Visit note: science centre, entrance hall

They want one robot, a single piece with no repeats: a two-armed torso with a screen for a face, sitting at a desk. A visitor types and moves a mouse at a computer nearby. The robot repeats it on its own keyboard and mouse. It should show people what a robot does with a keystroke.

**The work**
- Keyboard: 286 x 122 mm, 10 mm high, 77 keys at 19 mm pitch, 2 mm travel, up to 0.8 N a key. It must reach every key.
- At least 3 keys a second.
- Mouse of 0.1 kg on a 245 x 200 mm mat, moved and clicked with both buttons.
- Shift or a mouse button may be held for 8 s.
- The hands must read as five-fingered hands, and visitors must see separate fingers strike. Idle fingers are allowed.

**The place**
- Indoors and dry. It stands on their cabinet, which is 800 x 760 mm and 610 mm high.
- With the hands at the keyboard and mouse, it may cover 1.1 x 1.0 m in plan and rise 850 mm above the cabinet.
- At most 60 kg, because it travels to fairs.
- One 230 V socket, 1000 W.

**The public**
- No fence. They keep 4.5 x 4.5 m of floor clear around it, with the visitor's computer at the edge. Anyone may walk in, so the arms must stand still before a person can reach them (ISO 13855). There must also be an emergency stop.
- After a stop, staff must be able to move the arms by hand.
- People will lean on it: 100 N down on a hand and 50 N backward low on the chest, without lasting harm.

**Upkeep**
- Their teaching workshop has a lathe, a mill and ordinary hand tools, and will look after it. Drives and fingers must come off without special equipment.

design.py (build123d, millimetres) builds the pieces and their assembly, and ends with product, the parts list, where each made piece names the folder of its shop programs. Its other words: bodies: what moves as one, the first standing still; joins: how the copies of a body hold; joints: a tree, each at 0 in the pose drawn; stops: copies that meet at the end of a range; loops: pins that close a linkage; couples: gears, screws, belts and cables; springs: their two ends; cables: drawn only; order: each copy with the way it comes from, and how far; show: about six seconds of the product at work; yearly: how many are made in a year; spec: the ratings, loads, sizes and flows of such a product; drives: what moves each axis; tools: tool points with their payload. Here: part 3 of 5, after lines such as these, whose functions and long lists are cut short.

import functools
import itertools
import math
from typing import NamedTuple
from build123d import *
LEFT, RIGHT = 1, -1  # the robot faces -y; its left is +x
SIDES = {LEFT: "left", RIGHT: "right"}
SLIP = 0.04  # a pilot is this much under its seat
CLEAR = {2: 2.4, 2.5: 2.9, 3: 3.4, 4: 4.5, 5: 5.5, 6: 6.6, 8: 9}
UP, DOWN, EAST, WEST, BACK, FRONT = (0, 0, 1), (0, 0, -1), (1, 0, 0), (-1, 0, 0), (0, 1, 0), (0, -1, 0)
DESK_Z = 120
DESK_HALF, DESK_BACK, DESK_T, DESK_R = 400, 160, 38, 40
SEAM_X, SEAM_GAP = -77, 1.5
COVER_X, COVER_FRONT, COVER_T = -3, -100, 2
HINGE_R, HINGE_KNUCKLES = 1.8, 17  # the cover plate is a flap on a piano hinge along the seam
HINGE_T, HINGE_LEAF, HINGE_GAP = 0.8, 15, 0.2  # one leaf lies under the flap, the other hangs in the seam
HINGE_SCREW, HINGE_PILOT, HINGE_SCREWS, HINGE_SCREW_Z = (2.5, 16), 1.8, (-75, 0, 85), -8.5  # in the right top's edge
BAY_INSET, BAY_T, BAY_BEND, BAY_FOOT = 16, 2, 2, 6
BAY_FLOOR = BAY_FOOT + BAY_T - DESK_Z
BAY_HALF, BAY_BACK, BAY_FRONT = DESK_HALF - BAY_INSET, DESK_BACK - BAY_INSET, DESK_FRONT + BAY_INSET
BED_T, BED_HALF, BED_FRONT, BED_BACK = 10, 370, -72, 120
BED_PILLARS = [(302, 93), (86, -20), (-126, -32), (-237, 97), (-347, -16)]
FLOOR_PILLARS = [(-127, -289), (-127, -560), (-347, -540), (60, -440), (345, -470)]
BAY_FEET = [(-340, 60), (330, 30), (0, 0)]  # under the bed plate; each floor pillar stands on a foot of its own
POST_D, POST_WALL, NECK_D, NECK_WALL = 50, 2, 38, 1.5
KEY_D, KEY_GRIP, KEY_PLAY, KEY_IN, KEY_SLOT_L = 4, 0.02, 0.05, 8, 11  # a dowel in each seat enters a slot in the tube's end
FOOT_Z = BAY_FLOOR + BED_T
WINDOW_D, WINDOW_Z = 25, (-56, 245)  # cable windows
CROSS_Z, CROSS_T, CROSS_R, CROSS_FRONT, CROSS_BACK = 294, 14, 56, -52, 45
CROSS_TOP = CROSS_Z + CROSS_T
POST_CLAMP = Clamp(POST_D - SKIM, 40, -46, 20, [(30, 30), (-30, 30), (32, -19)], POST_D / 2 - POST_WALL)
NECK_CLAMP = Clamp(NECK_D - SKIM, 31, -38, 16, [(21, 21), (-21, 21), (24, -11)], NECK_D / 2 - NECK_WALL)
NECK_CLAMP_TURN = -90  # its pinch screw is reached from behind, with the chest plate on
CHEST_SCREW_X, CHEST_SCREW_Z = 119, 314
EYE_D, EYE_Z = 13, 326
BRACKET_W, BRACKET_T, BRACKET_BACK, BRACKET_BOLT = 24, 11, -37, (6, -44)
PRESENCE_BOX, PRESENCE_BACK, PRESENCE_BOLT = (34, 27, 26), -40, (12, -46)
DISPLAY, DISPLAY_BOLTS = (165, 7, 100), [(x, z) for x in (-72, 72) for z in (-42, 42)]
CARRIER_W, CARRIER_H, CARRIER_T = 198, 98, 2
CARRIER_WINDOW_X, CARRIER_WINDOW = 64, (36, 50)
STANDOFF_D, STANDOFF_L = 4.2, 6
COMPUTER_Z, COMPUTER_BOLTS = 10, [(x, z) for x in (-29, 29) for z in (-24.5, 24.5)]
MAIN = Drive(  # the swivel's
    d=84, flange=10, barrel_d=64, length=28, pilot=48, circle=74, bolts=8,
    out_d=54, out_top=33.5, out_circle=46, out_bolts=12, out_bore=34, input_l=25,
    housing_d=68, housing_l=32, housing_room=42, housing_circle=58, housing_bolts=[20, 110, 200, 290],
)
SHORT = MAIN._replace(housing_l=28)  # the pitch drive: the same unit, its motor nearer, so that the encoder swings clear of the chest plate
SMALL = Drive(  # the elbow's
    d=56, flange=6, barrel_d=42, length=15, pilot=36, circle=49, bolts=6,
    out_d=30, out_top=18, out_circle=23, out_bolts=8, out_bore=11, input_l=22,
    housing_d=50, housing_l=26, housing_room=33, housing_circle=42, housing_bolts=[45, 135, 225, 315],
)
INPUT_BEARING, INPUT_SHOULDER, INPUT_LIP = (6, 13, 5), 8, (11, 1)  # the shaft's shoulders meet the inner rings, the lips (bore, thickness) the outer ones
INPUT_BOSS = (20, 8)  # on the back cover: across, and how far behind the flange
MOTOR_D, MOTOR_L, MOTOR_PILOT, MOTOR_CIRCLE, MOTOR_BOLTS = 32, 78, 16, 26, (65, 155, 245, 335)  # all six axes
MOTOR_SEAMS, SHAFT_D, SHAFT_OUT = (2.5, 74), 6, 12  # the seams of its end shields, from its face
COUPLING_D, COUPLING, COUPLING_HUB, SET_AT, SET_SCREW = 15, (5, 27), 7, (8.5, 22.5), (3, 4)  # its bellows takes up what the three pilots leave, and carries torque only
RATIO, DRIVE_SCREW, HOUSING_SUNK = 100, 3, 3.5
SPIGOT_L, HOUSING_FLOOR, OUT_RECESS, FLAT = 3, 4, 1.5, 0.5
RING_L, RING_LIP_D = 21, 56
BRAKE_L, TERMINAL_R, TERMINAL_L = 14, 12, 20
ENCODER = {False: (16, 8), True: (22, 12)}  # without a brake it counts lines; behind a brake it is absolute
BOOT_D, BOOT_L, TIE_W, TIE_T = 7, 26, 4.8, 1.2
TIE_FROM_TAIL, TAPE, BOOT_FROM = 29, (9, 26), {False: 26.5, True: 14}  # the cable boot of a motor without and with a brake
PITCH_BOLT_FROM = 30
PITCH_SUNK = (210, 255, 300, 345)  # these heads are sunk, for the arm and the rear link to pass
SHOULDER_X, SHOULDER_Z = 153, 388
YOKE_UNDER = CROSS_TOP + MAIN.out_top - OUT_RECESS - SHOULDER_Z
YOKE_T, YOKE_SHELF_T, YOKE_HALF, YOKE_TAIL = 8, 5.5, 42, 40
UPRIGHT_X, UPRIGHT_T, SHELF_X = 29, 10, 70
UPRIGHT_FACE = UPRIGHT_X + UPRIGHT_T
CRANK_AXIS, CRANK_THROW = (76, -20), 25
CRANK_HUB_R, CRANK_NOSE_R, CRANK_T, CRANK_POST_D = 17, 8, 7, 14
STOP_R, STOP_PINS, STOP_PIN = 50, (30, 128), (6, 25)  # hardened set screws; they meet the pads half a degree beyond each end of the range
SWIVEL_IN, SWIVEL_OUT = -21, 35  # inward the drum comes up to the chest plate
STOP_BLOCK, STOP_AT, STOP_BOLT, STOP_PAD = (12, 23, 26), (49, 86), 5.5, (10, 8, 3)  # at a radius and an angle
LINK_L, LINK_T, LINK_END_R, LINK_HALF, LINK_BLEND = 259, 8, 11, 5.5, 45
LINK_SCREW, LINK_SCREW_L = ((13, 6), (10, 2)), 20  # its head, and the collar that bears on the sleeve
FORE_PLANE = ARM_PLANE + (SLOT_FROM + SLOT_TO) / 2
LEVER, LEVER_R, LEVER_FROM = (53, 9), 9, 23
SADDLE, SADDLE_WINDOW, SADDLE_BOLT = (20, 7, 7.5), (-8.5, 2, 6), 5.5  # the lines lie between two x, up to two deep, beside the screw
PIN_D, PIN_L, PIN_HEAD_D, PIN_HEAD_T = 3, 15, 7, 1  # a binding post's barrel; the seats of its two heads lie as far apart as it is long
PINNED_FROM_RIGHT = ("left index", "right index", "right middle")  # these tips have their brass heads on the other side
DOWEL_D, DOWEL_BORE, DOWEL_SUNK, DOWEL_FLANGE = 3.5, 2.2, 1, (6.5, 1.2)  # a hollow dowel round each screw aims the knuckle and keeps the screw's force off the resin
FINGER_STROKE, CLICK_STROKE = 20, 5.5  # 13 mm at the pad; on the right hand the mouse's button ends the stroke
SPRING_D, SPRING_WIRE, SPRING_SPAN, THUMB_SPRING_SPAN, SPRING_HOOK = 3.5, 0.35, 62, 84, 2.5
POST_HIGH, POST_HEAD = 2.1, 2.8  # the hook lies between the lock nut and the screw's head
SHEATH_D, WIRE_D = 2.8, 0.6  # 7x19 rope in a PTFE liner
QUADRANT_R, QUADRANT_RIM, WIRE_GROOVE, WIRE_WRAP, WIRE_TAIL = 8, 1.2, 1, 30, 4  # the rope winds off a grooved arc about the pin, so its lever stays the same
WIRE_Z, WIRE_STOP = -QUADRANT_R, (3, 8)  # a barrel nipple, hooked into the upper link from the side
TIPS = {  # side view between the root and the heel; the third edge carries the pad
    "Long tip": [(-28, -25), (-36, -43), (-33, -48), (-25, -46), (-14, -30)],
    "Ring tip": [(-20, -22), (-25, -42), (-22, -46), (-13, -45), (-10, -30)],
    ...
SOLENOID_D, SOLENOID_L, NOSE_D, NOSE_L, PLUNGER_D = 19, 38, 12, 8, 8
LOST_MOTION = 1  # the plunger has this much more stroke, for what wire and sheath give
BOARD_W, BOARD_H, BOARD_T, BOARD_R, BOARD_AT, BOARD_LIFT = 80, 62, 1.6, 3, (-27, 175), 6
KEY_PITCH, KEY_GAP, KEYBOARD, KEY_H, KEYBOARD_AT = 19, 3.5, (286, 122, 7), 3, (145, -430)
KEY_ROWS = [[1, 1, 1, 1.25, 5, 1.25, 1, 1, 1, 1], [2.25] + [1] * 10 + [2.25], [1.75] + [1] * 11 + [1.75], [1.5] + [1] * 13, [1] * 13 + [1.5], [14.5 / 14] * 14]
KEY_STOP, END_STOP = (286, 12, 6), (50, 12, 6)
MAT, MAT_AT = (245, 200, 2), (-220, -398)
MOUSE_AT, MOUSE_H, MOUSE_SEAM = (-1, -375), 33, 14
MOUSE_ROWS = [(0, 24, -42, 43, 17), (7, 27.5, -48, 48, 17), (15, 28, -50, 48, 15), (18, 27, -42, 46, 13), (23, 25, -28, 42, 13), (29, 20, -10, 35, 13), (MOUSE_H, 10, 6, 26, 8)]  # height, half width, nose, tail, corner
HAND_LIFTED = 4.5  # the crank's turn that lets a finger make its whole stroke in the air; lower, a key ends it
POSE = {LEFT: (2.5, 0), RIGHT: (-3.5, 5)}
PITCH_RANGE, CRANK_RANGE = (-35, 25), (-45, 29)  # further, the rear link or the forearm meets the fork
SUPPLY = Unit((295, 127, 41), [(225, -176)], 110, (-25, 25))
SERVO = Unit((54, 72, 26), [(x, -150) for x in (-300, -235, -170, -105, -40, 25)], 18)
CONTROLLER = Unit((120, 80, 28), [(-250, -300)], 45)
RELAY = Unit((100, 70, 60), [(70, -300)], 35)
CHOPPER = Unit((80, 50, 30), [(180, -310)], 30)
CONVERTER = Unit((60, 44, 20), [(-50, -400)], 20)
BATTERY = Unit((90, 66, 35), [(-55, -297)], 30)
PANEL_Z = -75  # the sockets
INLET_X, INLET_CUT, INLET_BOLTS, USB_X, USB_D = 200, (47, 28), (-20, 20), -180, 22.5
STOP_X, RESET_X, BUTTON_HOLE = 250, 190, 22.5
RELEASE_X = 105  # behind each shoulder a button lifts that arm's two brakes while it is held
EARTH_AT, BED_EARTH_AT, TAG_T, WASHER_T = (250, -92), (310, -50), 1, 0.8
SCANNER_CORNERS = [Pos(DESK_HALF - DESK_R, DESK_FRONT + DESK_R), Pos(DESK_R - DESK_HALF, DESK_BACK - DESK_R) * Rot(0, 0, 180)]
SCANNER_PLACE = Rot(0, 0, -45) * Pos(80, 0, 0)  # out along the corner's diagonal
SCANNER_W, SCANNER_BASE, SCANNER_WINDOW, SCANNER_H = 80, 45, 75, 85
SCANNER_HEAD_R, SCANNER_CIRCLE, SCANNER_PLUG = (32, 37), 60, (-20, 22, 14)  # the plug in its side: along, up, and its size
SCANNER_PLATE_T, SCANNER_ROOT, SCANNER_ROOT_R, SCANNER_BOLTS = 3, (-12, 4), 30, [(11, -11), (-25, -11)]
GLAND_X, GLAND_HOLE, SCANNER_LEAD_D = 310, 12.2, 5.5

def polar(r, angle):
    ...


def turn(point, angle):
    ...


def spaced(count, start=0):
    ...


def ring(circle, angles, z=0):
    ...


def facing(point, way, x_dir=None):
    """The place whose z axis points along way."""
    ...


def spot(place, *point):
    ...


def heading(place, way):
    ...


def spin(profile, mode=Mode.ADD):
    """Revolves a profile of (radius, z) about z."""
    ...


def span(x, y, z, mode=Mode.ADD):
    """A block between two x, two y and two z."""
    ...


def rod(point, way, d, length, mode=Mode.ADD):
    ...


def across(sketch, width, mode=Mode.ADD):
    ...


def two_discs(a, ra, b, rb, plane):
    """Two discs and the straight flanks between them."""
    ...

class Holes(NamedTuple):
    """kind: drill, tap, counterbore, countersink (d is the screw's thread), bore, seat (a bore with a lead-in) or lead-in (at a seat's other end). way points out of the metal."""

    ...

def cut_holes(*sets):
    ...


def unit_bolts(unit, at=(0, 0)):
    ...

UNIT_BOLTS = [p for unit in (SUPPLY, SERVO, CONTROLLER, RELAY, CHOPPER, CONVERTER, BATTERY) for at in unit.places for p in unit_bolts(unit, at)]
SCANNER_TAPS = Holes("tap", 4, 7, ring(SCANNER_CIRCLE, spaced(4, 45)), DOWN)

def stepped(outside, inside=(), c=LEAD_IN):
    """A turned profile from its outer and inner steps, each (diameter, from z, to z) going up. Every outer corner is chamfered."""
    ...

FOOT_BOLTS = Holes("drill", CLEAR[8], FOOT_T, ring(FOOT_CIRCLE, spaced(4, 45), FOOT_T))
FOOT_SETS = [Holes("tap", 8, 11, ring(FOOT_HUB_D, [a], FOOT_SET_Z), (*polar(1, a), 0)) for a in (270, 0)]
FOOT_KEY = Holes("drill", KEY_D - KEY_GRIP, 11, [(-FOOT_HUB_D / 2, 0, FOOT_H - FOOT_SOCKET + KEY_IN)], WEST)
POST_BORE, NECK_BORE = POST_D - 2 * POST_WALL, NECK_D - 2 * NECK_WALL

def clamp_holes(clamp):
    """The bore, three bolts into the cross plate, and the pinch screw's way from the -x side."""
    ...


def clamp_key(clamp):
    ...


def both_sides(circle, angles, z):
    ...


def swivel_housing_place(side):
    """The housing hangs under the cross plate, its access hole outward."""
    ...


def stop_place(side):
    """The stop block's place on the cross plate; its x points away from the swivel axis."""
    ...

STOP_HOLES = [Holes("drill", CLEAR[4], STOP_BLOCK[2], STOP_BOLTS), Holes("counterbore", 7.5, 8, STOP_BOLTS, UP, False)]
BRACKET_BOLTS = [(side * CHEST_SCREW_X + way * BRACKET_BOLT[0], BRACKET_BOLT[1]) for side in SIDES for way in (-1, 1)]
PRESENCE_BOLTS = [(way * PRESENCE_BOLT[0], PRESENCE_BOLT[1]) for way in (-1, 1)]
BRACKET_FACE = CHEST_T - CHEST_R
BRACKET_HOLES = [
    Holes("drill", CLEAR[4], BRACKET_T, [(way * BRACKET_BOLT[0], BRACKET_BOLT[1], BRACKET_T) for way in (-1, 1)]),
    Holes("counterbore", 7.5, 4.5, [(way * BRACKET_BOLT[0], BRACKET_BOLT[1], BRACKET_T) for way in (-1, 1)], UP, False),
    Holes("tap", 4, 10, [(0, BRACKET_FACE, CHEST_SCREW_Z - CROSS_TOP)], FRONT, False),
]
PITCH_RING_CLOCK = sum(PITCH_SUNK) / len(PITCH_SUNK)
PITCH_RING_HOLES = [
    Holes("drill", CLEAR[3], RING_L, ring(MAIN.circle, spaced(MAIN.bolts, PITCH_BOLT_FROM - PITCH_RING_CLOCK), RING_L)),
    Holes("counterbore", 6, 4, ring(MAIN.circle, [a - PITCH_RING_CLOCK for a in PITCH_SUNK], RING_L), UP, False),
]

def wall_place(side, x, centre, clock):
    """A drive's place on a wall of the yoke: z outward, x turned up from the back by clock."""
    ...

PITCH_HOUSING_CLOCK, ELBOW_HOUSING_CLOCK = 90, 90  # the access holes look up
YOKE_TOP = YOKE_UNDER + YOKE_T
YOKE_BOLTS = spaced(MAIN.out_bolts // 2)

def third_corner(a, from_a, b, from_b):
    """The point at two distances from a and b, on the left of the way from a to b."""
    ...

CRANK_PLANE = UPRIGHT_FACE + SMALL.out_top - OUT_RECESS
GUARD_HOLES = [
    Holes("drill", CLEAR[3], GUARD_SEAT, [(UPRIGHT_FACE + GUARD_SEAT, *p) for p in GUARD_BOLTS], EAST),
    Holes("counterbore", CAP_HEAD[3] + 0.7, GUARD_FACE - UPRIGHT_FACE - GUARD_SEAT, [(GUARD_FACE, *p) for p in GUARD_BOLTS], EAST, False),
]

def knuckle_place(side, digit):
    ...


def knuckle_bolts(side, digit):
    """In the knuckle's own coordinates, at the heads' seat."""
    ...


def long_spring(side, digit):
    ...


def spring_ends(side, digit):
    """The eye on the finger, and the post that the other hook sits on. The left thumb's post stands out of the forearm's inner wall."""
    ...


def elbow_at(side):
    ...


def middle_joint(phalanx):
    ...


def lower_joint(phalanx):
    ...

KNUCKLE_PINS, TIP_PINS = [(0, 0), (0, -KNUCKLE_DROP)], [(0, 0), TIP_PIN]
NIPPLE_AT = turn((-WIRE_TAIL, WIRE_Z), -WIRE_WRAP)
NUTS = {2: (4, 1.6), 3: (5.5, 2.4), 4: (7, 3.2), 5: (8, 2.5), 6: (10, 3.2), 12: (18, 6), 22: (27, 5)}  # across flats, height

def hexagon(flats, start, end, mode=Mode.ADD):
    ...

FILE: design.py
def make_nut(d):
    with BuildPart() as nut:
        hexagon(NUTS[d][0], 0, NUTS[d][1])
        rod((0, 0, 0), UP, d, NUTS[d][1], Mode.SUBTRACT)
    return nut.part


def make_sleeve(d, bore, start, end):
    with BuildPart() as sleeve:
        rod((0, 0, start), UP, d, end - start)
        if bore:
            rod((0, 0, start), UP, bore, end - start, Mode.SUBTRACT)
    return sleeve.part


def make_dowel(length):
    with BuildPart() as dowel:
        spin(stepped([(KEY_D, 0, length)], c=0.4))
    return dowel.part


def make_race(bearing, outer):
    bore, d, wide = bearing
    split = bore + 0.32 * (d - bore)
    return make_sleeve(d, split + 0.4, 0, wide) if outer else make_sleeve(split, bore, 0, wide)


PIN_THREAD = Holes("tap", 2, 6, [(0, 0, -PIN_L)], DOWN)


def make_pin(barrel):
    """The brass barrel of a binding post, or its steel screw."""
    (r, length), tip = (PIN_D / 2, PIN_L) if barrel else (1, 5), 0.2
    with BuildPart() as pin:
        spin([(0, -length), (r - tip, -length), (r, tip - length), (r, 0), (PIN_HEAD_D / 2, 0), (PIN_HEAD_D / 2, 0.5), (PIN_HEAD_D / 2 - 1.5, PIN_HEAD_T), (0, PIN_HEAD_T)])
        if barrel:
            cut_holes(PIN_THREAD)
        else:
            hexagon(1.5, 0.2, PIN_HEAD_T, Mode.SUBTRACT)
    return pin.part


def make_wire_stop():
    """The rope enters along x."""
    with BuildPart() as nipple:
        spin(stepped([(WIRE_STOP[0], -WIRE_STOP[1] / 2, WIRE_STOP[1] / 2)], c=0.2))
        rod((-WIRE_STOP[0], 0, 0), EAST, WIRE_D, 2 * WIRE_STOP[0], Mode.SUBTRACT)
    return nipple.part


def make_link_screw():
    (head, high), (collar, lift) = LINK_SCREW
    with BuildPart() as screw:
        spin(stepped([(6, -LINK_SCREW_L, 0), (collar, 0, lift), (head, lift, lift + high)]))
        hexagon(4, lift + high - 3.5, lift + high, Mode.SUBTRACT)
    return screw.part


def make_wood_screw(d, length):
    r = d / 2
    with BuildPart() as screw:
        spin([(0, -length), (r, 1.2 * d - length), (r, -r), (d, 0), (0, 0)])
        for x, y in ((r, 0.3), (0.3, r)):
            span((-x, x), (-y, y), (-0.4 * d, 0), Mode.SUBTRACT)
    return screw.part


HINGE_HEADS = [(HINGE_SCREW[0] / 2 - SEAM_GAP / 2, y, HINGE_SCREW_Z - HINGE_R) for y in HINGE_SCREWS]


def make_hinge_leaf(moving):
    """The origin lies on the pin, which belongs to the fixed leaf."""
    pitch, pin, clear, seam = (DESK_BACK - COVER_FRONT) / HINGE_KNUCKLES, HINGE_R - HINGE_T, HINGE_R + HINGE_GAP, -SEAM_GAP / 2

    def leaf(start, y):
        if moving:
            span((start, HINGE_LEAF), y, (-HINGE_R, -pin))
        else:
            span((seam, seam + HINGE_T), y, (-HINGE_LEAF, -start))

    with BuildPart() as hinge_half:
        leaf(clear, (COVER_FRONT, DESK_BACK))
        for k in range(moving, HINGE_KNUCKLES, 2):
            start = COVER_FRONT + k * pitch + HINGE_GAP / 2
            rod((0, start, 0), BACK, 2 * HINGE_R, pitch - HINGE_GAP)
            leaf(HINGE_GAP, (start, start + pitch - HINGE_GAP))
        rod((0, COVER_FRONT, 0), BACK, 2 * pin - 0.1 * (not moving), DESK_BACK - COVER_FRONT, Mode.SUBTRACT if moving else Mode.ADD)
        if not moving:
            with Locations(*[facing(p, EAST) for p in HINGE_HEADS]):
                Cone(HINGE_SCREW[0] / 2, HINGE_SCREW[0], HINGE_SCREW[0] / 2, align=(Align.CENTER, Align.CENTER, Align.MAX), mode=Mode.SUBTRACT)
    return hinge_half.part


def make_board_post():
    with BuildPart() as post:
        hexagon(5, 0, BOARD_LIFT)
        rod((0, 0, 0), DOWN, 3, 6)
        rod((0, 0, BOARD_LIFT), DOWN, 3, 5, Mode.SUBTRACT)
    return post.part


def make_rubber_foot(stud_l=0):
    with BuildPart() as foot:
        spin([(0, -BAY_FOOT), (8.4, -BAY_FOOT), (10, 0), (0, 0)])
        if stud_l:
            rod((0, 0, 0), UP, 6, stud_l)
    return foot.part


# ---------------------------------------------------------------- bought: reducers, motors, sensors
def reducer_levels(drive):
    """The bore of the circular spline, and where the flexspline's cup ends and the output flange begins."""
    return drive.pilot - 6, 0.42 * drive.length


def input_bearings(drive):
    """Where the bearing in the back cover begins, and the one in the output flange."""
    return INPUT_LIP[1] - INPUT_BOSS[1], reducer_levels(drive)[1] - 1


def make_reducer(drive):
    (bore, step), (boss, back), seat, cover = reducer_levels(drive), INPUT_BOSS, input_bearings(drive)[0], -0.5
    outside = [(boss, -back, -SPIGOT_L), (drive.pilot - SLIP, -SPIGOT_L, 0), (drive.d, 0, drive.flange), (drive.barrel_d, drive.flange, drive.length)]
    inside = [(INPUT_LIP[0], -back, seat), (INPUT_BEARING[1], seat, cover), (min(bore, drive.out_d - 2), cover, step), (drive.out_d + 0.1, step, drive.length)]
    with BuildPart() as body:
        spin(stepped(outside, inside, 0.3))
        cut_holes(Holes("drill", CLEAR[DRIVE_SCREW], drive.flange, ring(drive.circle, spaced(drive.bolts), drive.flange)))
    return body.part


def output_taps(drive):
    return Holes("tap", DRIVE_SCREW, 10 if drive is MAIN else 8, ring(drive.out_circle, spaced(drive.out_bolts), drive.out_top))


def make_reducer_output(drive):
    bore, step = reducer_levels(drive)
    cup, floor = min(bore, drive.out_d - 2) - 0.1, input_bearings(drive)[1]
    lip = floor + INPUT_BEARING[2]
    with BuildPart() as output:
        spin(stepped([(cup, 0, step + 0.05), (drive.out_d, step + 0.05, drive.out_top)], c=0.3))
        rod((0, 0, 0), UP, cup - 2, floor, Mode.SUBTRACT)
        rod((0, 0, floor), UP, INPUT_BEARING[1], INPUT_BEARING[2], Mode.SUBTRACT)
        rod((0, 0, lip), UP, INPUT_LIP[0], INPUT_LIP[1], Mode.SUBTRACT)
        rod((0, 0, drive.out_top), DOWN, drive.out_bore, drive.out_top - lip - 2 * INPUT_LIP[1], Mode.SUBTRACT)
        cut_holes(output_taps(drive))
    return output.part


def shaft_flat(start, end):
    span((SHAFT_D / 2 - FLAT, SHAFT_D), (-SHAFT_D, SHAFT_D), (start, end), Mode.SUBTRACT)


def make_wave_generator(drive):
    bore, step = reducer_levels(drive)
    cam, (back, front), wide = min(bore, drive.out_d - 2) - 2.2, input_bearings(drive), INPUT_BEARING[2]
    with BuildPart() as generator:
        spin(stepped([(SHAFT_D, -drive.input_l, back + wide), (INPUT_SHOULDER, back + wide, 1), (cam, 1, step - 2), (INPUT_SHOULDER, step - 2, front), (SHAFT_D, front, front + wide)], c=0.3))
        shaft_flat(-drive.input_l, -INPUT_BOSS[1] - 1)
    return generator.part


COUPLING_TAPS = Holes("tap", SET_SCREW[0], (COUPLING_D - SHAFT_D) / 2 + FLAT, [(COUPLING_D / 2, 0, z) for z in SET_AT], EAST)


def make_coupling():
    (start, end), seat = COUPLING, SHAFT_D + 0.02
    low, high = start + COUPLING_HUB, end - COUPLING_HUB
    folds = [(COUPLING_D - (0.6 if k % 2 else 4), low + (high - low) * k / 7, low + (high - low) * (k + 1) / 7) for k in range(7)]
    with BuildPart() as coupling:
        spin(stepped([(COUPLING_D, start, low), *folds, (COUPLING_D, high, end)], [(seat, start, low), (COUPLING_D - 6, low, high), (seat, high, end)], 0.3))
        cut_holes(COUPLING_TAPS)
    return coupling.part


MOTOR_TAPS = Holes("tap", DRIVE_SCREW, 5, ring(MOTOR_CIRCLE, MOTOR_BOLTS))
SOCKET_OUT, MOTOR_SOCKET, BRAKE_SOCKET = 4, (1, 7), (-12, -7)


def make_motor(braked):
    """z = 0 is the motor's face. Without a brake it has two spade terminals on its tail; with one, a socket in its side."""
    tail, r = -MOTOR_L, MOTOR_D / 2
    with BuildPart() as motor:
        spin(stepped([(MOTOR_D, tail, 0), (MOTOR_PILOT, 0, 2)], [(SHAFT_D + 0.1, tail, 2)], 0.4))
        for z in MOTOR_SEAMS:
            spin([(r - 0.3, -z), (r, -z - 0.3), (r, 0.3 - z)], Mode.SUBTRACT)
        rod((0, 0, tail + 8), UP, MOTOR_D - 6, MOTOR_L - 16, Mode.SUBTRACT)
        cut_holes(MOTOR_TAPS)
        if braked:
            span((r - 2, r + SOCKET_OUT), (-5, 5), [tail + z for z in MOTOR_SOCKET])
        else:
            for way in (1, -1):
                span((way * TERMINAL_R - 0.25, way * TERMINAL_R + 0.25), (-1.4, 1.4), (tail - 7, tail))
    return motor.part


def make_rotor(braked):
    end = -MOTOR_L - braked * BRAKE_L - ENCODER[braked][1] / 2
    with BuildPart() as rotor:
        spin(stepped([(SHAFT_D, end, 8.1 - MOTOR_L), (MOTOR_D - 7, 8.1 - MOTOR_L, -8.1), (SHAFT_D, -8.1, SHAFT_OUT)], c=0.3))
        shaft_flat(4, SHAFT_OUT)
    return rotor.part


def make_brake():
    with BuildPart() as brake:
        spin(stepped([(MOTOR_D, -BRAKE_L, 0)], [(SHAFT_D + 0.1, -BRAKE_L, 0)], 0.4))
        span((MOTOR_D / 2 - 2, MOTOR_D / 2 + SOCKET_OUT), (-3, 3), BRAKE_SOCKET)
    return brake.part


def make_encoder(braked):
    d, length = ENCODER[braked]
    with BuildPart() as encoder:
        spin(stepped([(d, -length, 0)], c=0.6))
        rod((0, 0, 0), DOWN, SHAFT_D + 0.1, length / 2 + 0.5, Mode.SUBTRACT)
        if braked:
            span((d / 2 - 2, d / 2 + SOCKET_OUT), (-4, 4), (2 - length / 2, -2 - length / 2))
    return encoder.part


def make_spade_plug():
    with BuildPart() as plug:
        spin(stepped([(4.6, -TERMINAL_L, -12), (6.4, -12, 0)]))
        span((-0.24, 0.24), (-1.39, 1.39), (-7.5, 0), Mode.SUBTRACT)
    return plug.part


def make_cable_tie():
    """Round the motor and, on +x, its cable's boot."""
    r, beside = MOTOR_D / 2, ((MOTOR_D + BOOT_D) / 2, 0)
    with BuildPart() as tie:
        across(two_discs((0, 0), r + TIE_T, beside, BOOT_D / 2 + TIE_T, Plane.XY), TIE_W)
        across(two_discs((0, 0), r, beside, BOOT_D / 2, Plane.XY), TIE_W, Mode.SUBTRACT)
        span((r + BOOT_D + 0.5, r + BOOT_D + 4.5), (-2.5, 2.5), (-3.2, 3.2))
    return tie.part


SWIVEL_HOME_L, SWIVEL_HOME_UP = 32, 11.7  # 0.8 under the rear stop pin


def make_presence_sensor():
    wide, deep, high = PRESENCE_BOX
    with BuildPart() as sensor:
        span((-wide / 2, wide / 2), (PRESENCE_BACK - deep, PRESENCE_BACK), (0, high))
        fillet(sensor.edges().filter_by(Axis.Z), 3)
        rod((0, PRESENCE_BACK - deep, EYE_Z - CROSS_TOP), FRONT, EYE_D + 3, PRESENCE_BACK - deep - BRACKET_FACE - 0.5)
        cut_holes(Holes("drill", CLEAR[3], high, [(*p, high) for p in PRESENCE_BOLTS]), Holes("counterbore", 6, 3, [(*p, high) for p in PRESENCE_BOLTS]))
    return sensor.part


def make_grommet():
    """It lies along the post's x axis, in the curved wall."""
    with BuildPart() as grommet:
        rod((0, 0, 0), EAST, WINDOW_D, POST_D)
        rod((0, 0, 0), EAST, WINDOW_D - 3, POST_D, Mode.SUBTRACT)
        add(make_sleeve(POST_D + 2, POST_D - 2 * POST_WALL - 2, -20, 20), mode=Mode.INTERSECT)
    return grommet.part


# ---------------------------------------------------------------- bought: finger drives. z points the way the line leaves.
PLUNGER_OUT, ADJUSTER_IN, ADJUSTER_L, WIRE_CLAMP_L = 20, 8, 34, 7
PLUNGER_IN, PLUNGER_STEM, NOSE_LIP = 22, 5, 1.5
PLUNGER_TAP = Holes("tap", 3, 5, [(0, 0, PLUNGER_OUT)])


def make_solenoid(pull):
    """The lip in its nose is the plunger's back stop."""
    with BuildPart() as solenoid:
        spin(stepped([(SOLENOID_D, -SOLENOID_L, 0), (NOSE_D, 0, NOSE_L)]))
        rod((0, 0, NOSE_L - NOSE_LIP), DOWN, PLUNGER_D + 0.1, NOSE_L - NOSE_LIP + PLUNGER_IN + pull + LOST_MOTION, Mode.SUBTRACT)
        rod((0, 0, NOSE_L), DOWN, PLUNGER_STEM + 0.2, NOSE_LIP, Mode.SUBTRACT)
    return solenoid.part


def make_plunger():
    with BuildPart() as plunger:
        spin(stepped([(PLUNGER_D, -PLUNGER_IN, NOSE_L - NOSE_LIP), (PLUNGER_STEM, NOSE_L - NOSE_LIP, PLUNGER_OUT)], c=0.3))
        cut_holes(PLUNGER_TAP)
    return plunger.part


def make_wire_clamp():
    with BuildPart() as clamp:
        hexagon(6, 0, WIRE_CLAMP_L)
        rod((0, 0, 0), DOWN, 3, 4)
        rod((0, 0, WIRE_CLAMP_L), DOWN, WIRE_D + 0.2, WIRE_CLAMP_L - 1, Mode.SUBTRACT)
        rod((0, 3, WIRE_CLAMP_L / 2), BACK, 3.8, 2)
    return clamp.part


def make_adjuster():
    with BuildPart() as adjuster:
        spin(stepped([(5, -ADJUSTER_IN, 11), (11, 11, 25), (5, 25, ADJUSTER_L)], [(1.5, -ADJUSTER_IN, 20), (SHEATH_D + 0.2, 20, ADJUSTER_L)], 0.3))
        with Locations((0, 0, 18)):
            with PolarLocations(6.2, 8):
                Cylinder(1.5, 14, mode=Mode.SUBTRACT)
    return adjuster.part


def make_saddle():
    (wide, long, high), (start, end, deep) = SADDLE, SADDLE_WINDOW
    with BuildPart() as saddle:
        span((-wide / 2, wide / 2), (-long / 2, long / 2), (-high, 0))
        chamfer(saddle.edges().filter_by(Axis.Y).group_by(Axis.Z)[0], 1)
        span((start, end), (-long, long), (-deep, 0), Mode.SUBTRACT)
        cut_holes(Holes("drill", CLEAR[2], high, [(SADDLE_BOLT, 0, 0)]))
    return saddle.part


def make_line_tie():
    """Round the five left lines, as they lie in the saddles; its lock is on the outer side."""
    start, end, deep = SADDLE_WINDOW
    with BuildPart() as tie:
        with BuildSketch(Plane.XZ):
            with Locations(((start + end) / 2, -deep / 2)):
                RectangleRounded(end - start + 1, deep + 2, 2.2)
                RectangleRounded(end - start - 1, deep, 1.2, mode=Mode.SUBTRACT)
        extrude(amount=1.8, both=True)
        span((end, end + 5), (-2.8, 2.8), (-deep / 2 - 1, 2))
    return tie.part


# ---------------------------------------------------------------- bought: electronics, and what lies on the desk
TERMINAL_DEEP, TERMINAL_H = 10, 14


def unit_taps(unit):
    return Holes("tap", 4, 7, [(*p, 0) for p in unit_bolts(unit)], DOWN)


def make_unit(unit):
    """A ribbed case with a row of plug-in terminals along its back and along its front."""
    x, y, z = unit.size
    with BuildPart() as case:
        span((-x / 2, x / 2), (TERMINAL_DEEP - y / 2, y / 2 - TERMINAL_DEEP), (0, z))
        span((3 - x / 2, x / 2 - 3), (-y / 2, y / 2), (0, TERMINAL_H))
        with Locations((0, 0, z)):
            with GridLocations(9, 1, int(x / 9) - 1, 1):
                Box(4, y - 2 * TERMINAL_DEEP - 10, 5, mode=Mode.SUBTRACT)
        cut_holes(unit_taps(unit))
    return case.part

INLET_L, BUTTON_L = 36, 34


def make_inlet():
    """z points out of the wall."""
    wide, high = INLET_CUT
    with BuildPart() as inlet:
        span((-wide / 2 - 4, wide / 2 + 4), (-high / 2 - 10, high / 2 + 10), (0, 3))
        span((0.6 - wide / 2, wide / 2 - 0.6), (0.6 - high / 2, high / 2 - 0.6), (-INLET_L, 0))
        span((-20, 4), (-9, 9), (-14, 3), Mode.SUBTRACT)
        for x, y in ((-15, -2), (-8, 2), (-1, -2)):
            span((x - 1, x + 1), (y - 2, y + 2), (-14, -1))
        span((9, 19), (-8, 8), (3, 6))
        cut_holes(Holes("drill", CLEAR[3], 3, [(0, y, 3) for y in INLET_BOLTS]))
    return inlet.part


def make_panel_part(head):
    """A 22 mm button or socket, with the steps of its head."""
    with BuildPart() as button:
        spin(stepped([(20, -BUTTON_L, -12), (22, -12, 0), *head]))
    return button.part


def make_usb_socket():
    with BuildPart() as socket:
        add(make_panel_part([(28, 0, 3)]))
        span((-4.3, 4.3), (-4, 4), (-6, 3), Mode.SUBTRACT)
    return socket.part


def make_scanner():
    """It looks along x, and 135 degrees to each side, through the cone above its base."""
    (waist, brim), (along, up, plug) = SCANNER_HEAD_R, SCANNER_PLUG
    with BuildPart() as scanner:
        with BuildSketch():
            RectangleRounded(SCANNER_W, SCANNER_W, 12)
        extrude(amount=SCANNER_BASE)
        spin([(0, SCANNER_BASE), (waist, SCANNER_BASE), (brim - 1, SCANNER_WINDOW), (brim, SCANNER_WINDOW), (brim, SCANNER_H - 2), (brim - 2, SCANNER_H), (0, SCANNER_H)])
        rod((along, -SCANNER_W / 2, up), FRONT, plug, plug)
        cut_holes(SCANNER_TAPS)
    return scanner.part


def make_gland():
    with BuildPart() as gland:
        spin([(0, -10), (6, -10), (6, 5.5), (8.4, 5.5), (8.4, 17), (6, 22), (0, 22)])
        hexagon(15, 0, 3.5)
        rod((0, 0, -10), UP, SCANNER_LEAD_D, 32, Mode.SUBTRACT)
    return gland.part


DISPLAY_TAPS = Holes("tap", 3, 4.5, [(x, DISPLAY[1], z) for x, z in DISPLAY_BOLTS], BACK)
COMPUTER_LIFT = STANDOFF_L - CARRIER_T


def make_display():
    wide, deep, high = DISPLAY
    with BuildPart() as display:
        span((-wide / 2, wide / 2), (0.2, deep), (-high / 2, high / 2))
        span((CARRIER_WINDOW_X - 6, CARRIER_WINDOW_X + 10), (deep, deep + 7), (-18, 18))
        cut_holes(DISPLAY_TAPS)
    return display.part


def make_computer():
    top = COMPUTER_LIFT + BOARD_T
    with BuildPart() as computer:
        span((-52.5, 32.5), (-28, 28), (COMPUTER_LIFT, top))
        for y in (-18, 0, 18):
            span((-54, -35), (y - 7, y + 7), (top, top + 14))
        span((-7, 7), (-7, 7), (top, top + 2.5))
        span((-25, 25), (22, 27), (top, top + 8))
        span((-6, 24), (-28, -21), (top, top + 6))
        cut_holes(Holes("drill", CLEAR[2.5], top, [(*p, top) for p in COMPUTER_BOLTS]))
    return computer.part


def make_keyboard():
    wide, deep, high = KEYBOARD
    with BuildPart() as keyboard:
        with BuildSketch():
            RectangleRounded(wide, deep, 5)
        extrude(amount=high)
        with BuildSketch(Plane.XY.offset(high)):
            for row, keys in enumerate(KEY_ROWS):
                short = 7 * (keys is KEY_ROWS[-1])
                for k, units in enumerate(keys):
                    with Locations((KEY_PITCH * (sum(keys) / 2 - sum(keys[:k]) - units / 2), deep / 2 - 12 - KEY_PITCH * row + short / 2)):
                        RectangleRounded(units * KEY_PITCH - KEY_GAP, KEY_PITCH - KEY_GAP - short, 2)
        extrude(amount=KEY_H)
    return keyboard.part


def make_mat():
    with BuildPart() as mat:
        with BuildSketch():
            RectangleRounded(*MAT[:2], 15)
        extrude(amount=MAT[2])
    return mat.part


def make_mouse():
    """A seam runs round it under the buttons, and a gap between them, with the wheel in it."""
    with BuildPart() as mouse:
        for rows in (MOUSE_ROWS[:3], MOUSE_ROWS[2:]):
            for z, half, nose, tail, r in rows:
                with BuildSketch(Plane.XY.offset(z)):
                    with Locations((0, (nose + tail) / 2)):
                        RectangleRounded(2 * half, tail - nose, r)
            loft()
        _, half, nose, tail, r = MOUSE_ROWS[2]
        with BuildSketch(Plane.XY.offset(MOUSE_SEAM)):
            Rectangle(4 * half, 4 * tail)
            with Locations((0, (nose + tail) / 2)):
                RectangleRounded(2 * half - 2, tail - nose - 2, r - 1, mode=Mode.SUBTRACT)
        extrude(amount=-0.8, mode=Mode.SUBTRACT)
        span((-0.4, 0.4), (nose, -8), (MOUSE_SEAM, MOUSE_H), Mode.SUBTRACT)
        rod((-3, -24, 16), EAST, 22, 6)
    return mouse.part


# ---------------------------------------------------------------- where each copy goes, and in what order
PLACES, BODIES, SCREWS, ORDER = {}, {"frame": []}, {}, []
JOINS, JOINTS, STOPS, LOOPS, COUPLES, SPRINGS, DRIVES, TOOLS = [], [], [], [], [], [], [], []
DESK = Pos(0, 0, DESK_Z)


class Bench:
    """Places copies on one body, and writes down the steps that put them there."""

    def __init__(self, body="frame", steps=None):
        self.body, self.steps = body, [] if steps is None else steps

    def on(self, body):
        return Bench(body, self.steps)

    def copy(self, piece, place, body=None):
        PLACES.setdefault(piece, []).append(place)
        name = f"{piece}-{len(PLACES[piece])}"
        BODIES.setdefault(body or self.body, []).append(name)
        return name

    def step(self, names, way=None, travel=30, **more):
        self.steps.append({"put": names, **({"from": list(way), "travel": travel} if way else {}), **more})

    def put(self, piece, place, way=None, travel=30, **more):
        name = self.copy(piece, place)
        self.step([name], way, travel, **more)
        return name

    def put_all(self, piece, places, travel=30, way=UP):
        """Copies that go in side by side, each along its own z."""
        names = [self.copy(piece, place) for place in places]
        self.step(names, heading(places[0], way), travel)
        return names

    def screw(self, d, length, places, kind="Screw", travel=None):
        """Above the desk, every screw goes in with a medium threadlocker."""
        piece = f"{kind} M{d}x{length}"
        SCREWS[piece] = (kind, d, length)
        return self.put_all(piece, places, travel or length + 2)

    def bring(self, name, other, way=None, travel=30, **more):
        ORDER.append({"group": name, "steps": other.steps})
        self.step(["@" + name], way, travel, **more)


def at(place, points, way=UP):
    return [place * facing(p, way) for p in points]


def hinge(name, on, moves, place, axis=UP, **more):
    JOINTS.append({"name": name, "type": "hinge", "on": on, "moves": moves, "at": spot(place, 0, 0, 0), "axis": heading(place, axis), **more})


def fit_key(bench, seat, place, hole, length, from_axis):
    """Presses a dowel into its hole, until its inner end is so far from the tube's axis."""
    inner_end = Vector(0, 0, hole.points[0][2]) + Vector(hole.way) * from_axis
    JOINS.append([bench.put_all(f"Dowel {KEY_D}x{length}", at(place, [inner_end], hole.way), 20)[0], seat, "press"])


main = Bench()

# The electronics bay
FLOOR = DESK * Pos(0, 0, BAY_FLOOR)
UNDER = FLOOR * Pos(0, 0, -BAY_T)
bay = main.put("Bay", UNDER)
JOINS += [[pad, bay, "glue"] for pad in main.put_all("Rubber foot", [UNDER * Pos(*p) for p in BAY_FEET], way=DOWN)]
main.put("Bed plate", FLOOR, UP, 90)
main.put_all("Bed pillar", [FLOOR * Pos(*p, BED_T) for p in BED_PILLARS], 90)
main.screw(6, 25, at(UNDER, BED_PILLARS, DOWN), "Button screw")
main.put_all("Floor pillar", [FLOOR * Pos(*p) for p in FLOOR_PILLARS], 90)
main.put_all("Pillar foot", [UNDER * Pos(*p) for p in FLOOR_PILLARS], way=DOWN)
UNITS = {"Power supply": SUPPLY, "Servo drive": SERVO, "Controller": CONTROLLER, "Safety relay": RELAY, "Brake chopper": CHOPPER, "Converter": CONVERTER, "Battery": BATTERY}
for piece, unit in UNITS.items():
    main.put_all(piece, [FLOOR * Pos(*p) for p in unit.places], 90)
main.screw(4, 8, at(UNDER, UNIT_BOLTS, DOWN), "Button screw")
main.screw(4, 16, at(UNDER, [EARTH_AT], DOWN), "Button screw")
EARTH_STACK, high = [], 0  # on bare metal: the inlet's earth under a nut of its own, then the tags of the power supply and the bed plate
for piece, thick in (("Toothed washer", WASHER_T), ("Earth tag", TAG_T), ("Nut M4", NUTS[4][1]), ("Earth tag", TAG_T), ("Earth tag", TAG_T), ("Nut M4", NUTS[4][1])):
    main.put(piece, FLOOR * Pos(*EARTH_AT, high), UP)
    EARTH_STACK += [BAY_FLOOR + high + thick / 2] * (piece == "Earth tag")
    high += thick
BED_EARTH = FLOOR * Pos(*BED_EARTH_AT, BED_T)
main.put("Toothed washer", BED_EARTH, UP)
main.put("Earth tag", BED_EARTH * Pos(0, 0, WASHER_T), UP)
main.screw(4, 10, [BED_EARTH * Pos(0, 0, WASHER_T + TAG_T)], "Button screw")
INLET = DESK * facing((INLET_X, BAY_BACK, PANEL_Z), BACK, EAST)
main.put("Mains inlet", INLET, BACK, 45)
main.screw(3, 10, [INLET * Pos(0, y, 3) for y in INLET_BOLTS], "Button screw")
main.put_all("Nut M3", at(INLET, [(0, y, -BAY_T) for y in INLET_BOLTS], DOWN), 40)
PANEL = [
    ("USB socket", USB_X, BACK, "Panel nut"),
    ("Stop button", STOP_X, FRONT, "Panel nut"),
    ("Reset button", RESET_X, FRONT, "Panel nut"),
    *[("Release button", side * RELEASE_X, BACK, "Panel nut") for side in SIDES],
    ("Gland", GLAND_X, FRONT, "Gland nut"),
    ("Gland", -GLAND_X, BACK, "Gland nut"),
]
for piece, x, way, nut in PANEL:
    place = DESK * facing((x, BAY_BACK if way == BACK else BAY_FRONT, PANEL_Z), way, EAST)
    main.put_all(piece, [place], 45)
    main.put_all(nut, at(place, [(0, 0, -BAY_T)], DOWN), 40)
for corner in SCANNER_CORNERS:
    plate, guard = UNDER * corner * Pos(0, 0, -SCANNER_PLATE_T), Bench()
    guard.put("Scanner plate", plate)
    guard.put("Safety scanner", UNDER * corner * SCANNER_PLACE, UP)
    guard.screw(4, 8, at(plate * SCANNER_PLACE, SCANNER_TAPS.points, DOWN), "Button screw")
    main.bring(f"scanner {len(PLACES['Safety scanner'])}", guard, path=[[0, 0, -2], heading(corner * SCANNER_PLACE, (130, 0, 0))])
    main.screw(4, 10, at(plate, SCANNER_BOLTS, DOWN), "Button screw")
    main.put_all("Nut M4", at(FLOOR * corner, SCANNER_BOLTS), 90)

# Post and desk
FOOT = DESK * Pos(0, 0, FOOT_Z)
foot = main.put("Foot", FOOT, UP, 90)
main.screw(8, 16, [FOOT * p for p in FOOT_BOLTS.places()])
fit_key(main, foot, FOOT, FOOT_KEY, 12, POST_BORE / 2)
post = main.put("Post", DESK, UP, 90)
JOINS.append([post, foot, "glue"])  # retaining compound takes up the socket's play; the set screws earth the post
for holes in FOOT_SETS:
    main.screw(8, 10, [FOOT * p for p in holes.places()], "Set screw")
for side, z in itertools.product(SIDES, WINDOW_Z):
    JOINS.append([main.put_all("Grommet", [DESK * Pos(0, 0, z) * Rot(0, 0, 90 - 90 * side)], way=EAST)[0], post, "glue"])
desk = main.put("Desk top left", DESK, path=[[0, 0, 12], [120, 0, 0], [0, 0, 60]])
hinged, FLAP = Bench(), DESK * Pos(SEAM_X, 0, HINGE_R)
hinged.put("Desk top right", DESK)
leaves = hinged.copy("Hinge leaf", FLAP), hinged.copy("Hinge wing", FLAP, "flap")
hinged.step(list(leaves), EAST)
hinged.put_all("Wood screw", at(FLAP, HINGE_HEADS, EAST), 20)
main.bring("right top", hinged, UP, 60)
main.screw(6, 50, at(DESK, BED_PILLARS + FLOOR_PILLARS), "Flush screw")
cover = main.on("flap").put("Cover plate", DESK * Pos(0, 0, HINGE_T), path=[[0, 0, 10], [-40, 0, 0]])
JOINS.append([cover, leaves[1], "glue"])
FLAP_OPEN = round(180 + math.degrees((2 * HINGE_R - HINGE_T - COVER_T) / (COVER_X - SEAM_X)), 1)
hinge("flap", "frame", "flap", FLAP, FRONT, range=[0, FLAP_OPEN], holds_by="hand")
STOPS += [{"joint": "flap", "at": 0, "between": [leaves[1], desk]}, {"joint": "flap", "at": FLAP_OPEN, "between": [cover, "Desk top right-1"]}]
JOINS.append([main.put("Keyboard stop", DESK * Pos(KEYBOARD_AT[0], KEYBOARD_AT[1] - (KEYBOARD[1] + KEY_STOP[1]) / 2 - 0.2), UP), desk, "glue"])
KEYBOARD_CORNER = DESK * Pos(KEYBOARD_AT[0] + KEYBOARD[0] / 2, KEYBOARD_AT[1] - KEYBOARD[1] / 2)
JOINS.append([main.put("Keyboard end stop", KEYBOARD_CORNER * Pos(END_STOP[1] / 2 + 0.2, END_STOP[0] / 2) * Rot(0, 0, 90), UP), desk, "glue"])
JOINS.append([main.put("Keyboard", DESK * Pos(*KEYBOARD_AT), UP), desk, "rests"])
JOINS.append([main.put("Mouse mat", DESK * Pos(*MAT_AT), UP), "Desk top right-1", "rests"])


TAILS = {}  # the tail of each motor, z toward its reducer, and how far round from x its cable's boot lies
RATING = {  # 85 mNm through 100:1 at 60%, 3000 rpm; at the peak, 8 A give 207 mNm and the elbow's 9 A 233 mNm, and 70% of that comes through
    "swivel": dict(rated=5, peak=14, speed=180),
    "pitch": dict(rated=5, peak=14, speed=180, brake=True),
    "crank": dict(rated=5, peak=16, speed=180, brake=True),
}
MOTOR_NAME = {"swivel": "Swivel", "pitch": "Pitch", "crank": "Elbow"}
HOUSING_NAME = {"swivel": "Motor housing", "pitch": "Pitch motor housing", "crank": "Elbow motor housing"}


def fit_reducer(bench, side, axis, drive, seat, moves, flange_clock, out_clock):
    """seat lies on the wall, with z toward the output and x toward the housing's access hole."""
    size, joint = "" if drive is MAIN else "Elbow ", f"{SIDES[side]} {axis}"
    name = lambda part: (size + part).capitalize()
    body = bench.copy(name("reducer"), seat * Rot(0, 0, flange_clock))
    output = bench.copy(name("reducer output"), seat * Rot(0, 0, out_clock), moves)
    generator = bench.copy(name("wave generator"), seat, f"{joint} rotor")
    places = [seat * Pos(0, 0, z) for z in input_bearings(drive)]
    rings = [bench.copy(name("input bearing outer"), place, on) for place, on in zip(places, (bench.body, moves))]
    rings += [bench.copy(name("input bearing inner"), place, f"{joint} rotor") for place in places]
    bench.step([body, output, generator, *rings], heading(seat, UP), drive.input_l + 10)
    COUPLES.append({"follows": f"{joint} rotor", "drive": joint, "ratio": -RATIO, "between": [generator, output], "unit": True})


def fit_motor(bench, side, axis, drive, seat, wall, boot_clock, room, **way_in):
    joint, kind, braked = f"{SIDES[side]} {axis}", MOTOR_NAME[axis], axis != "swivel"
    rotor_body = f"{joint} rotor"
    housing = seat * Pos(0, 0, -wall)
    face = housing * Pos(0, 0, -drive.housing_l)
    tail, aside = face * Pos(0, 0, -MOTOR_L), Bench(bench.body)
    beside = tail * Rot(0, 0, boot_clock)
    motor, rotor = aside.copy(f"{kind} motor", face), aside.copy(f"{kind} rotor", face, rotor_body)
    extras = [aside.copy(f"{kind} brake", tail)] if braked else []
    aside.step([motor, rotor, *extras, aside.copy(f"{kind} encoder", tail * Pos(0, 0, -BRAKE_L * braked))])
    aside.on(rotor_body).put_all("Coupling", [face], 20)
    on_motor, on_reducer = ([face * facing((SHAFT_D / 2 - FLAT + SET_SCREW[1], 0, z), EAST)] for z in SET_AT)
    aside.on(rotor_body).screw(*SET_SCREW, on_motor, "Set screw", 10)
    aside.put_all(HOUSING_NAME[axis], [housing], 35)
    aside.screw(DRIVE_SCREW, 8, at(face, ring(MOTOR_CIRCLE, MOTOR_BOLTS, HOUSING_FLOOR)), travel=40)
    if not braked:
        JOINS.append([aside.put_all("Motor tape", [tail], 30, DOWN)[0], motor, "glue"])
        for way in (1, -1):
            JOINS.append([aside.put_all("Spade plug", [tail * Pos(way * TERMINAL_R, 0, 0)], 12, DOWN)[0], motor, "press"])
    bench.bring(f"{joint} motor", aside, **way_in)
    bench.screw(DRIVE_SCREW, 35 if drive is MAIN else 30, at(face, ring(drive.housing_circle, drive.housing_bolts, HOUSING_SUNK), DOWN), travel=room)
    bench.on(rotor_body).screw(*SET_SCREW, on_reducer, "Set screw", drive.housing_d / 2 + 2)
    boot = bench.put_all("Cable boot", [beside * Pos((MOTOR_D + BOOT_D) / 2, 0, BOOT_FROM[braked])], 12, EAST)[0]
    tie = bench.put("Cable tie", beside * Pos(0, 0, TIE_FROM_TAIL), in_place="tied")
    JOINS.extend([[tie, motor, "tie"], [tie, boot, "tie"]])
    hinge(rotor_body, bench.body, rotor_body, face)
    DRIVES.append({"joint": joint, "by": [motor, rotor], **RATING[axis]})
    TAILS[side, axis] = tail, boot_clock


# The cross plate with its swivel drives, built on the bench
cross = Bench()
CROSS = DESK * Pos(0, 0, CROSS_Z)
ON_CROSS = CROSS * Pos(0, 0, CROSS_T)
cross.put("Cross plate", CROSS)
CLAMPS = {"Post clamp": (POST_CLAMP, CROSS * Rot(0, 180, 0), 30), "Neck clamp": (NECK_CLAMP, ON_CROSS * Rot(0, 0, NECK_CLAMP_TURN), 25)}
for piece, (clamp, place, length) in CLAMPS.items():
    keyed = Bench()
    fit_key(keyed, keyed.put(piece, place), place, clamp_key(clamp), 12, clamp.key_r)
    cross.bring(piece.lower(), keyed, heading(place, UP))
    cross.screw(5, length, [place * Pos(*p, clamp.high) for p in clamp.bolts])
for side, hand in SIDES.items():
    seat = ON_CROSS * swivel_housing_place(side)
    fit_reducer(cross, side, "swivel", MAIN, seat, f"{hand} yoke", 0, side * POSE[side][0])
    cross.put("Swivel ring", seat * Pos(0, 0, MAIN.flange), UP)
    cross.screw(3, 30, at(seat, ring(MAIN.circle, spaced(MAIN.bolts), -CROSS_T), DOWN))
    fit_motor(cross, side, "swivel", MAIN, seat, CROSS_T, 180 + side * 35, 40, way=DOWN, travel=45)
for side in SIDES:
    stop = ON_CROSS * stop_place(side)
    block = cross.put("Stop block", stop, UP)
    cross.screw(4, 25, [stop * p for p in STOP_HOLES[1].places(STOP_HOLES[1].depth)])
    for way in (-1, 1):
        pad = stop * facing((0, way * STOP_BLOCK[1] / 2, STOP_BLOCK[2] - STOP_PAD[1] / 2), (0, way, 0), EAST)
        JOINS.append([cross.put_all("Stop pad", [pad], 5)[0], block, "glue"])
cross.put_all("Swivel home sensor", at(ON_CROSS, both_sides(2 * STOP_R, STOP_PINS[1:], SWIVEL_HOME_UP)), 35)
cross.put_all("Sensor nut", at(ON_CROSS, both_sides(2 * STOP_R, STOP_PINS[1:], 0)), 15)
cross.put_all("Chest bracket", [ON_CROSS * Pos(side * CHEST_SCREW_X, 0, 0) for side in SIDES])
cross.screw(4, 16, at(ON_CROSS, [(*p, BRACKET_T - BRACKET_HOLES[1].depth) for p in BRACKET_BOLTS]))
cross.put("Presence sensor", ON_CROSS, UP)
cross.screw(3, 30, at(ON_CROSS, [(*p, PRESENCE_BOX[2] - 3) for p in PRESENCE_BOLTS]))
main.bring("cross plate", cross, UP, 140)


def pinch(piece, tube):
    clamp, place, _ = CLAMPS[piece]
    main.screw(5, 25, [place * p for p in clamp_holes(clamp)[3].places()], travel=70)
    JOINS.append([f"{piece}-1", tube, "clamp"])


pinch("Post clamp", post)


def yoke_place(side):
    return DESK * Pos(side * SHOULDER_X, 0, SHOULDER_Z) * Rot(0, 0, side * POSE[side][0])


def forearm_place(side):
    return yoke_place(side) * Pos(side * FORE_PLANE, *elbow_at(side))


def crank_pose(side, pitch=0, tilt=0):
    """The crank's angle and the rear link's two ends, with the upper arm so much further back and the hand tilted up."""
    foot = Vector(turn(elbow_at(side), pitch)) + Vector(turn(LEVER, -tilt))
    pin = third_corner(tuple(foot)[:2], LINK_L, CRANK_AXIS, CRANK_THROW)
    return math.degrees(math.atan2(CRANK_AXIS[1] - pin[1], CRANK_AXIS[0] - pin[0])), pin, tuple(foot)[:2]


def fit_shoulder(side):
    hand, place = SIDES[side], yoke_place(side)
    swivel, pitch = POSE[side]
    bench, out = main.on(f"{hand} yoke"), heading(place, (side, 0, 0))
    mirrored = lambda points: [(side * x, y, z) for x, y, z in points]
    yoke = Bench(bench.body)
    yoke.put(f"Yoke {hand}", place)
    pins = mirrored(ring(2 * STOP_R, STOP_PINS, YOKE_UNDER))
    yoke.screw(*STOP_PIN, at(place, [(x, y, z + YOKE_SHELF_T) for x, y, z in pins]), "Set screw")
    yoke.put_all("Nut M6", at(place, pins, DOWN), 25)
    bench.bring(f"{hand} yoke", yoke, UP, 30)
    bench.screw(3, 14, at(place, ring(MAIN.out_circle, YOKE_BOLTS, YOKE_TOP)))
    hinge(f"{hand} swivel", "frame", bench.body, place, (0, 0, side), range=[SWIVEL_IN - swivel, SWIVEL_OUT - swivel])

    seat = place * wall_place(side, UPRIGHT_FACE, (0, 0), PITCH_HOUSING_CLOCK)
    clock = lambda angle: side * (angle - PITCH_HOUSING_CLOCK)
    fit_reducer(bench, side, "pitch", MAIN, seat, f"{hand} upper arm", clock(PITCH_BOLT_FROM), clock(pitch))
    bench.put("Pitch ring", seat * Pos(0, 0, MAIN.flange) * Rot(0, 0, clock(PITCH_RING_CLOCK)), out)
    top = MAIN.flange + RING_L
    bench.screw(3, 40, at(seat, ring(MAIN.circle, [clock(a) for a in spaced(MAIN.bolts, PITCH_BOLT_FROM) if a not in PITCH_SUNK], top)))
    bench.screw(3, 35, at(seat, ring(MAIN.circle, map(clock, PITCH_SUNK), top - PITCH_RING_HOLES[1].depth)))
    fit_motor(bench, side, "pitch", SHORT, seat, UPRIGHT_T, -side * 90, 155, path=[[-32 * v for v in out], [0, 0, 90]])

    turned = crank_pose(side)[0]
    seat = place * wall_place(side, UPRIGHT_FACE, CRANK_AXIS, ELBOW_HOUSING_CLOCK)
    fit_reducer(bench, side, "crank", SMALL, seat, f"{hand} crank", 0, clock(turned))
    bench.screw(DRIVE_SCREW, 14, at(seat, ring(SMALL.circle, spaced(SMALL.bolts), SMALL.flange)))
    fit_motor(bench, side, "crank", SMALL, seat, UPRIGHT_T, -side * 90, 130, path=[[-22 * v for v in out], [0, 70, 0]])
    bench.put(f"Crank guard {hand}", place, out, 35)
    bench.screw(3, 16, at(place, mirrored(GUARD_HOLES[0].points), (side, 0, 0)), travel=40)
    crank = place * wall_place(side, CRANK_PLANE, CRANK_AXIS, 180 + turned)
    main.on(f"{hand} crank").put("Crank", crank, path=[[4 * v for v in out], heading(place, (0, 60, 0))])
    main.on(f"{hand} crank").screw(DRIVE_SCREW, 12, at(crank, ring(SMALL.out_circle, spaced(SMALL.out_bolts), CRANK_T)))
    hinge(f"{hand} crank", bench.body, f"{hand} crank", place * Pos(side * CRANK_PLANE, *CRANK_AXIS), EAST, range=[round(v - turned, 1) for v in CRANK_RANGE])


def pad_place(kind):
    a, b = (Vector(0, *p) for p in TIPS[kind][2:4])
    return facing((a + b) / 2, (b - a).cross(Vector(EAST)))


def fit_finger(arm, side, digit):
    """Pins a finger together, screws it under the hand plate and hooks its spring."""
    hand, fore = SIDES[side], forearm_place(side)
    name, place = f"{hand} {digit.name}", fore * knuckle_place(side, digit)
    joint, aside = place * Pos(0, *middle_joint(digit.phalanx)), Bench(arm.body)
    ahead = heading(place, FRONT)

    def pin(bench, points, way=1):
        bench.put_all("Binding post", at(place, [(way * PIN_L / 2, *p) for p in points], (way, 0, 0)), 18)
        bench.put_all("Binding screw", at(place, [(-way * PIN_L / 2, *p) for p in points], (-way, 0, 0)), 8)

    knuckle = aside.put(f"Thumb knuckle {hand}" if digit.name == "thumb" else "Knuckle", place)
    hooked = Bench(name)
    upper = hooked.put(f"{digit.phalanx} upper link", place)
    if digit.slot >= 0:
        hooked.put_all("Wire stop", [place * facing((0, *NIPPLE_AT), EAST, (0, *polar(1, -WIRE_WRAP)))], 10)
    aside.bring(f"{name} upper link", hooked, ahead, 25)
    aside.on(f"{name} lower link").put(f"{digit.phalanx} lower link", place, heading(place, DOWN), 25)
    pin(aside, KNUCKLE_PINS)
    tip = aside.on(f"{name} tip").put(digit.tip, joint, ahead, 20)
    pin(aside.on(f"{name} tip"), [middle_joint(digit.phalanx), lower_joint(digit.phalanx)], -1 if name in PINNED_FROM_RIGHT else 1)
    pad = aside.on(f"{name} tip").put_all("Finger pad", [joint * pad_place(digit.tip)], 5)[0]
    JOINS.append([pad, tip, "glue"])
    seats = at(place, knuckle_bolts(side, digit))
    JOINS.extend([dowel, knuckle, "glue"] for dowel in aside.put_all("Knuckle dowel", seats, 40, DOWN))
    arm.bring(name, aside, DOWN, 60)
    arm.screw(2, 14, [seat * facing((0, 0, -DOWEL_FLANGE[1]), DOWN) for seat in seats])

    eye, post_at = spring_ends(side, digit)
    way = WEST if long_spring(side, digit) else DOWN if digit.name == "thumb" else UP
    foot = fore * facing(post_at - Vector(way) * POST_HIGH, way)
    if long_spring(side, digit):
        arm.put_all("Post spacer", [foot], 10)
    arm.put_all("Nut M2", [foot], 10)
    arm.screw(2, 14 if long_spring(side, digit) else 6, [foot * Pos(0, 0, POST_HEAD)])
    run = (post_at - eye).normalized()
    spring = arm.put("Thumb spring" if long_spring(side, digit) else "Finger spring", fore * facing(eye + run * SPRING_HOOK, run), way, 20)
    SPRINGS.append({"copy": spring, "from": [name, spot(fore, *eye)], "to": [arm.body, spot(fore, *post_at)]})

    clicks = side == RIGHT and digit.slot >= 0
    lifted = {} if clicks else {"after": {f"{hand} crank": HAND_LIFTED}}
    hinge(name, arm.body, name, place, EAST, range=[0, CLICK_STROKE if clicks else FINGER_STROKE], **lifted)
    hinge(f"{name} tip", name, f"{name} tip", joint, EAST)
    hinge(f"{name} lower link", arm.body, f"{name} lower link", place * Pos(0, *KNUCKLE_PINS[1]), EAST)
    LOOPS.append({"between": [f"{name} lower link", f"{name} tip"], "at": spot(place, 0, *lower_joint(digit.phalanx)), "axis": heading(place, EAST)})
    STOPS.append({"joint": name, "at": 0, "between": [upper, knuckle]})
    STOPS.append({"joint": name, "at": CLICK_STROKE, "between": [pad, "Mouse-1"]} if clicks else {"joint": name, "at": FINGER_STROKE, "between": [upper, knuckle]})
    if digit.name == "middle":
        TOOLS.append({"on": tip, "at": spot(joint * pad_place(digit.tip), 0, 0, 0), "payload_kg": 0.1})


def fit_bearing(bench, size, place, inner_body, outer_body, seat, travel=15, preload=0):
    outer, inner = bench.copy(f"Bearing {size} outer", place * Pos(0, 0, preload), outer_body), bench.copy(f"Bearing {size} inner", place, inner_body)
    bench.step([outer, inner], heading(place, UP), travel)
    JOINS.append([outer, seat, "press"])
    return inner
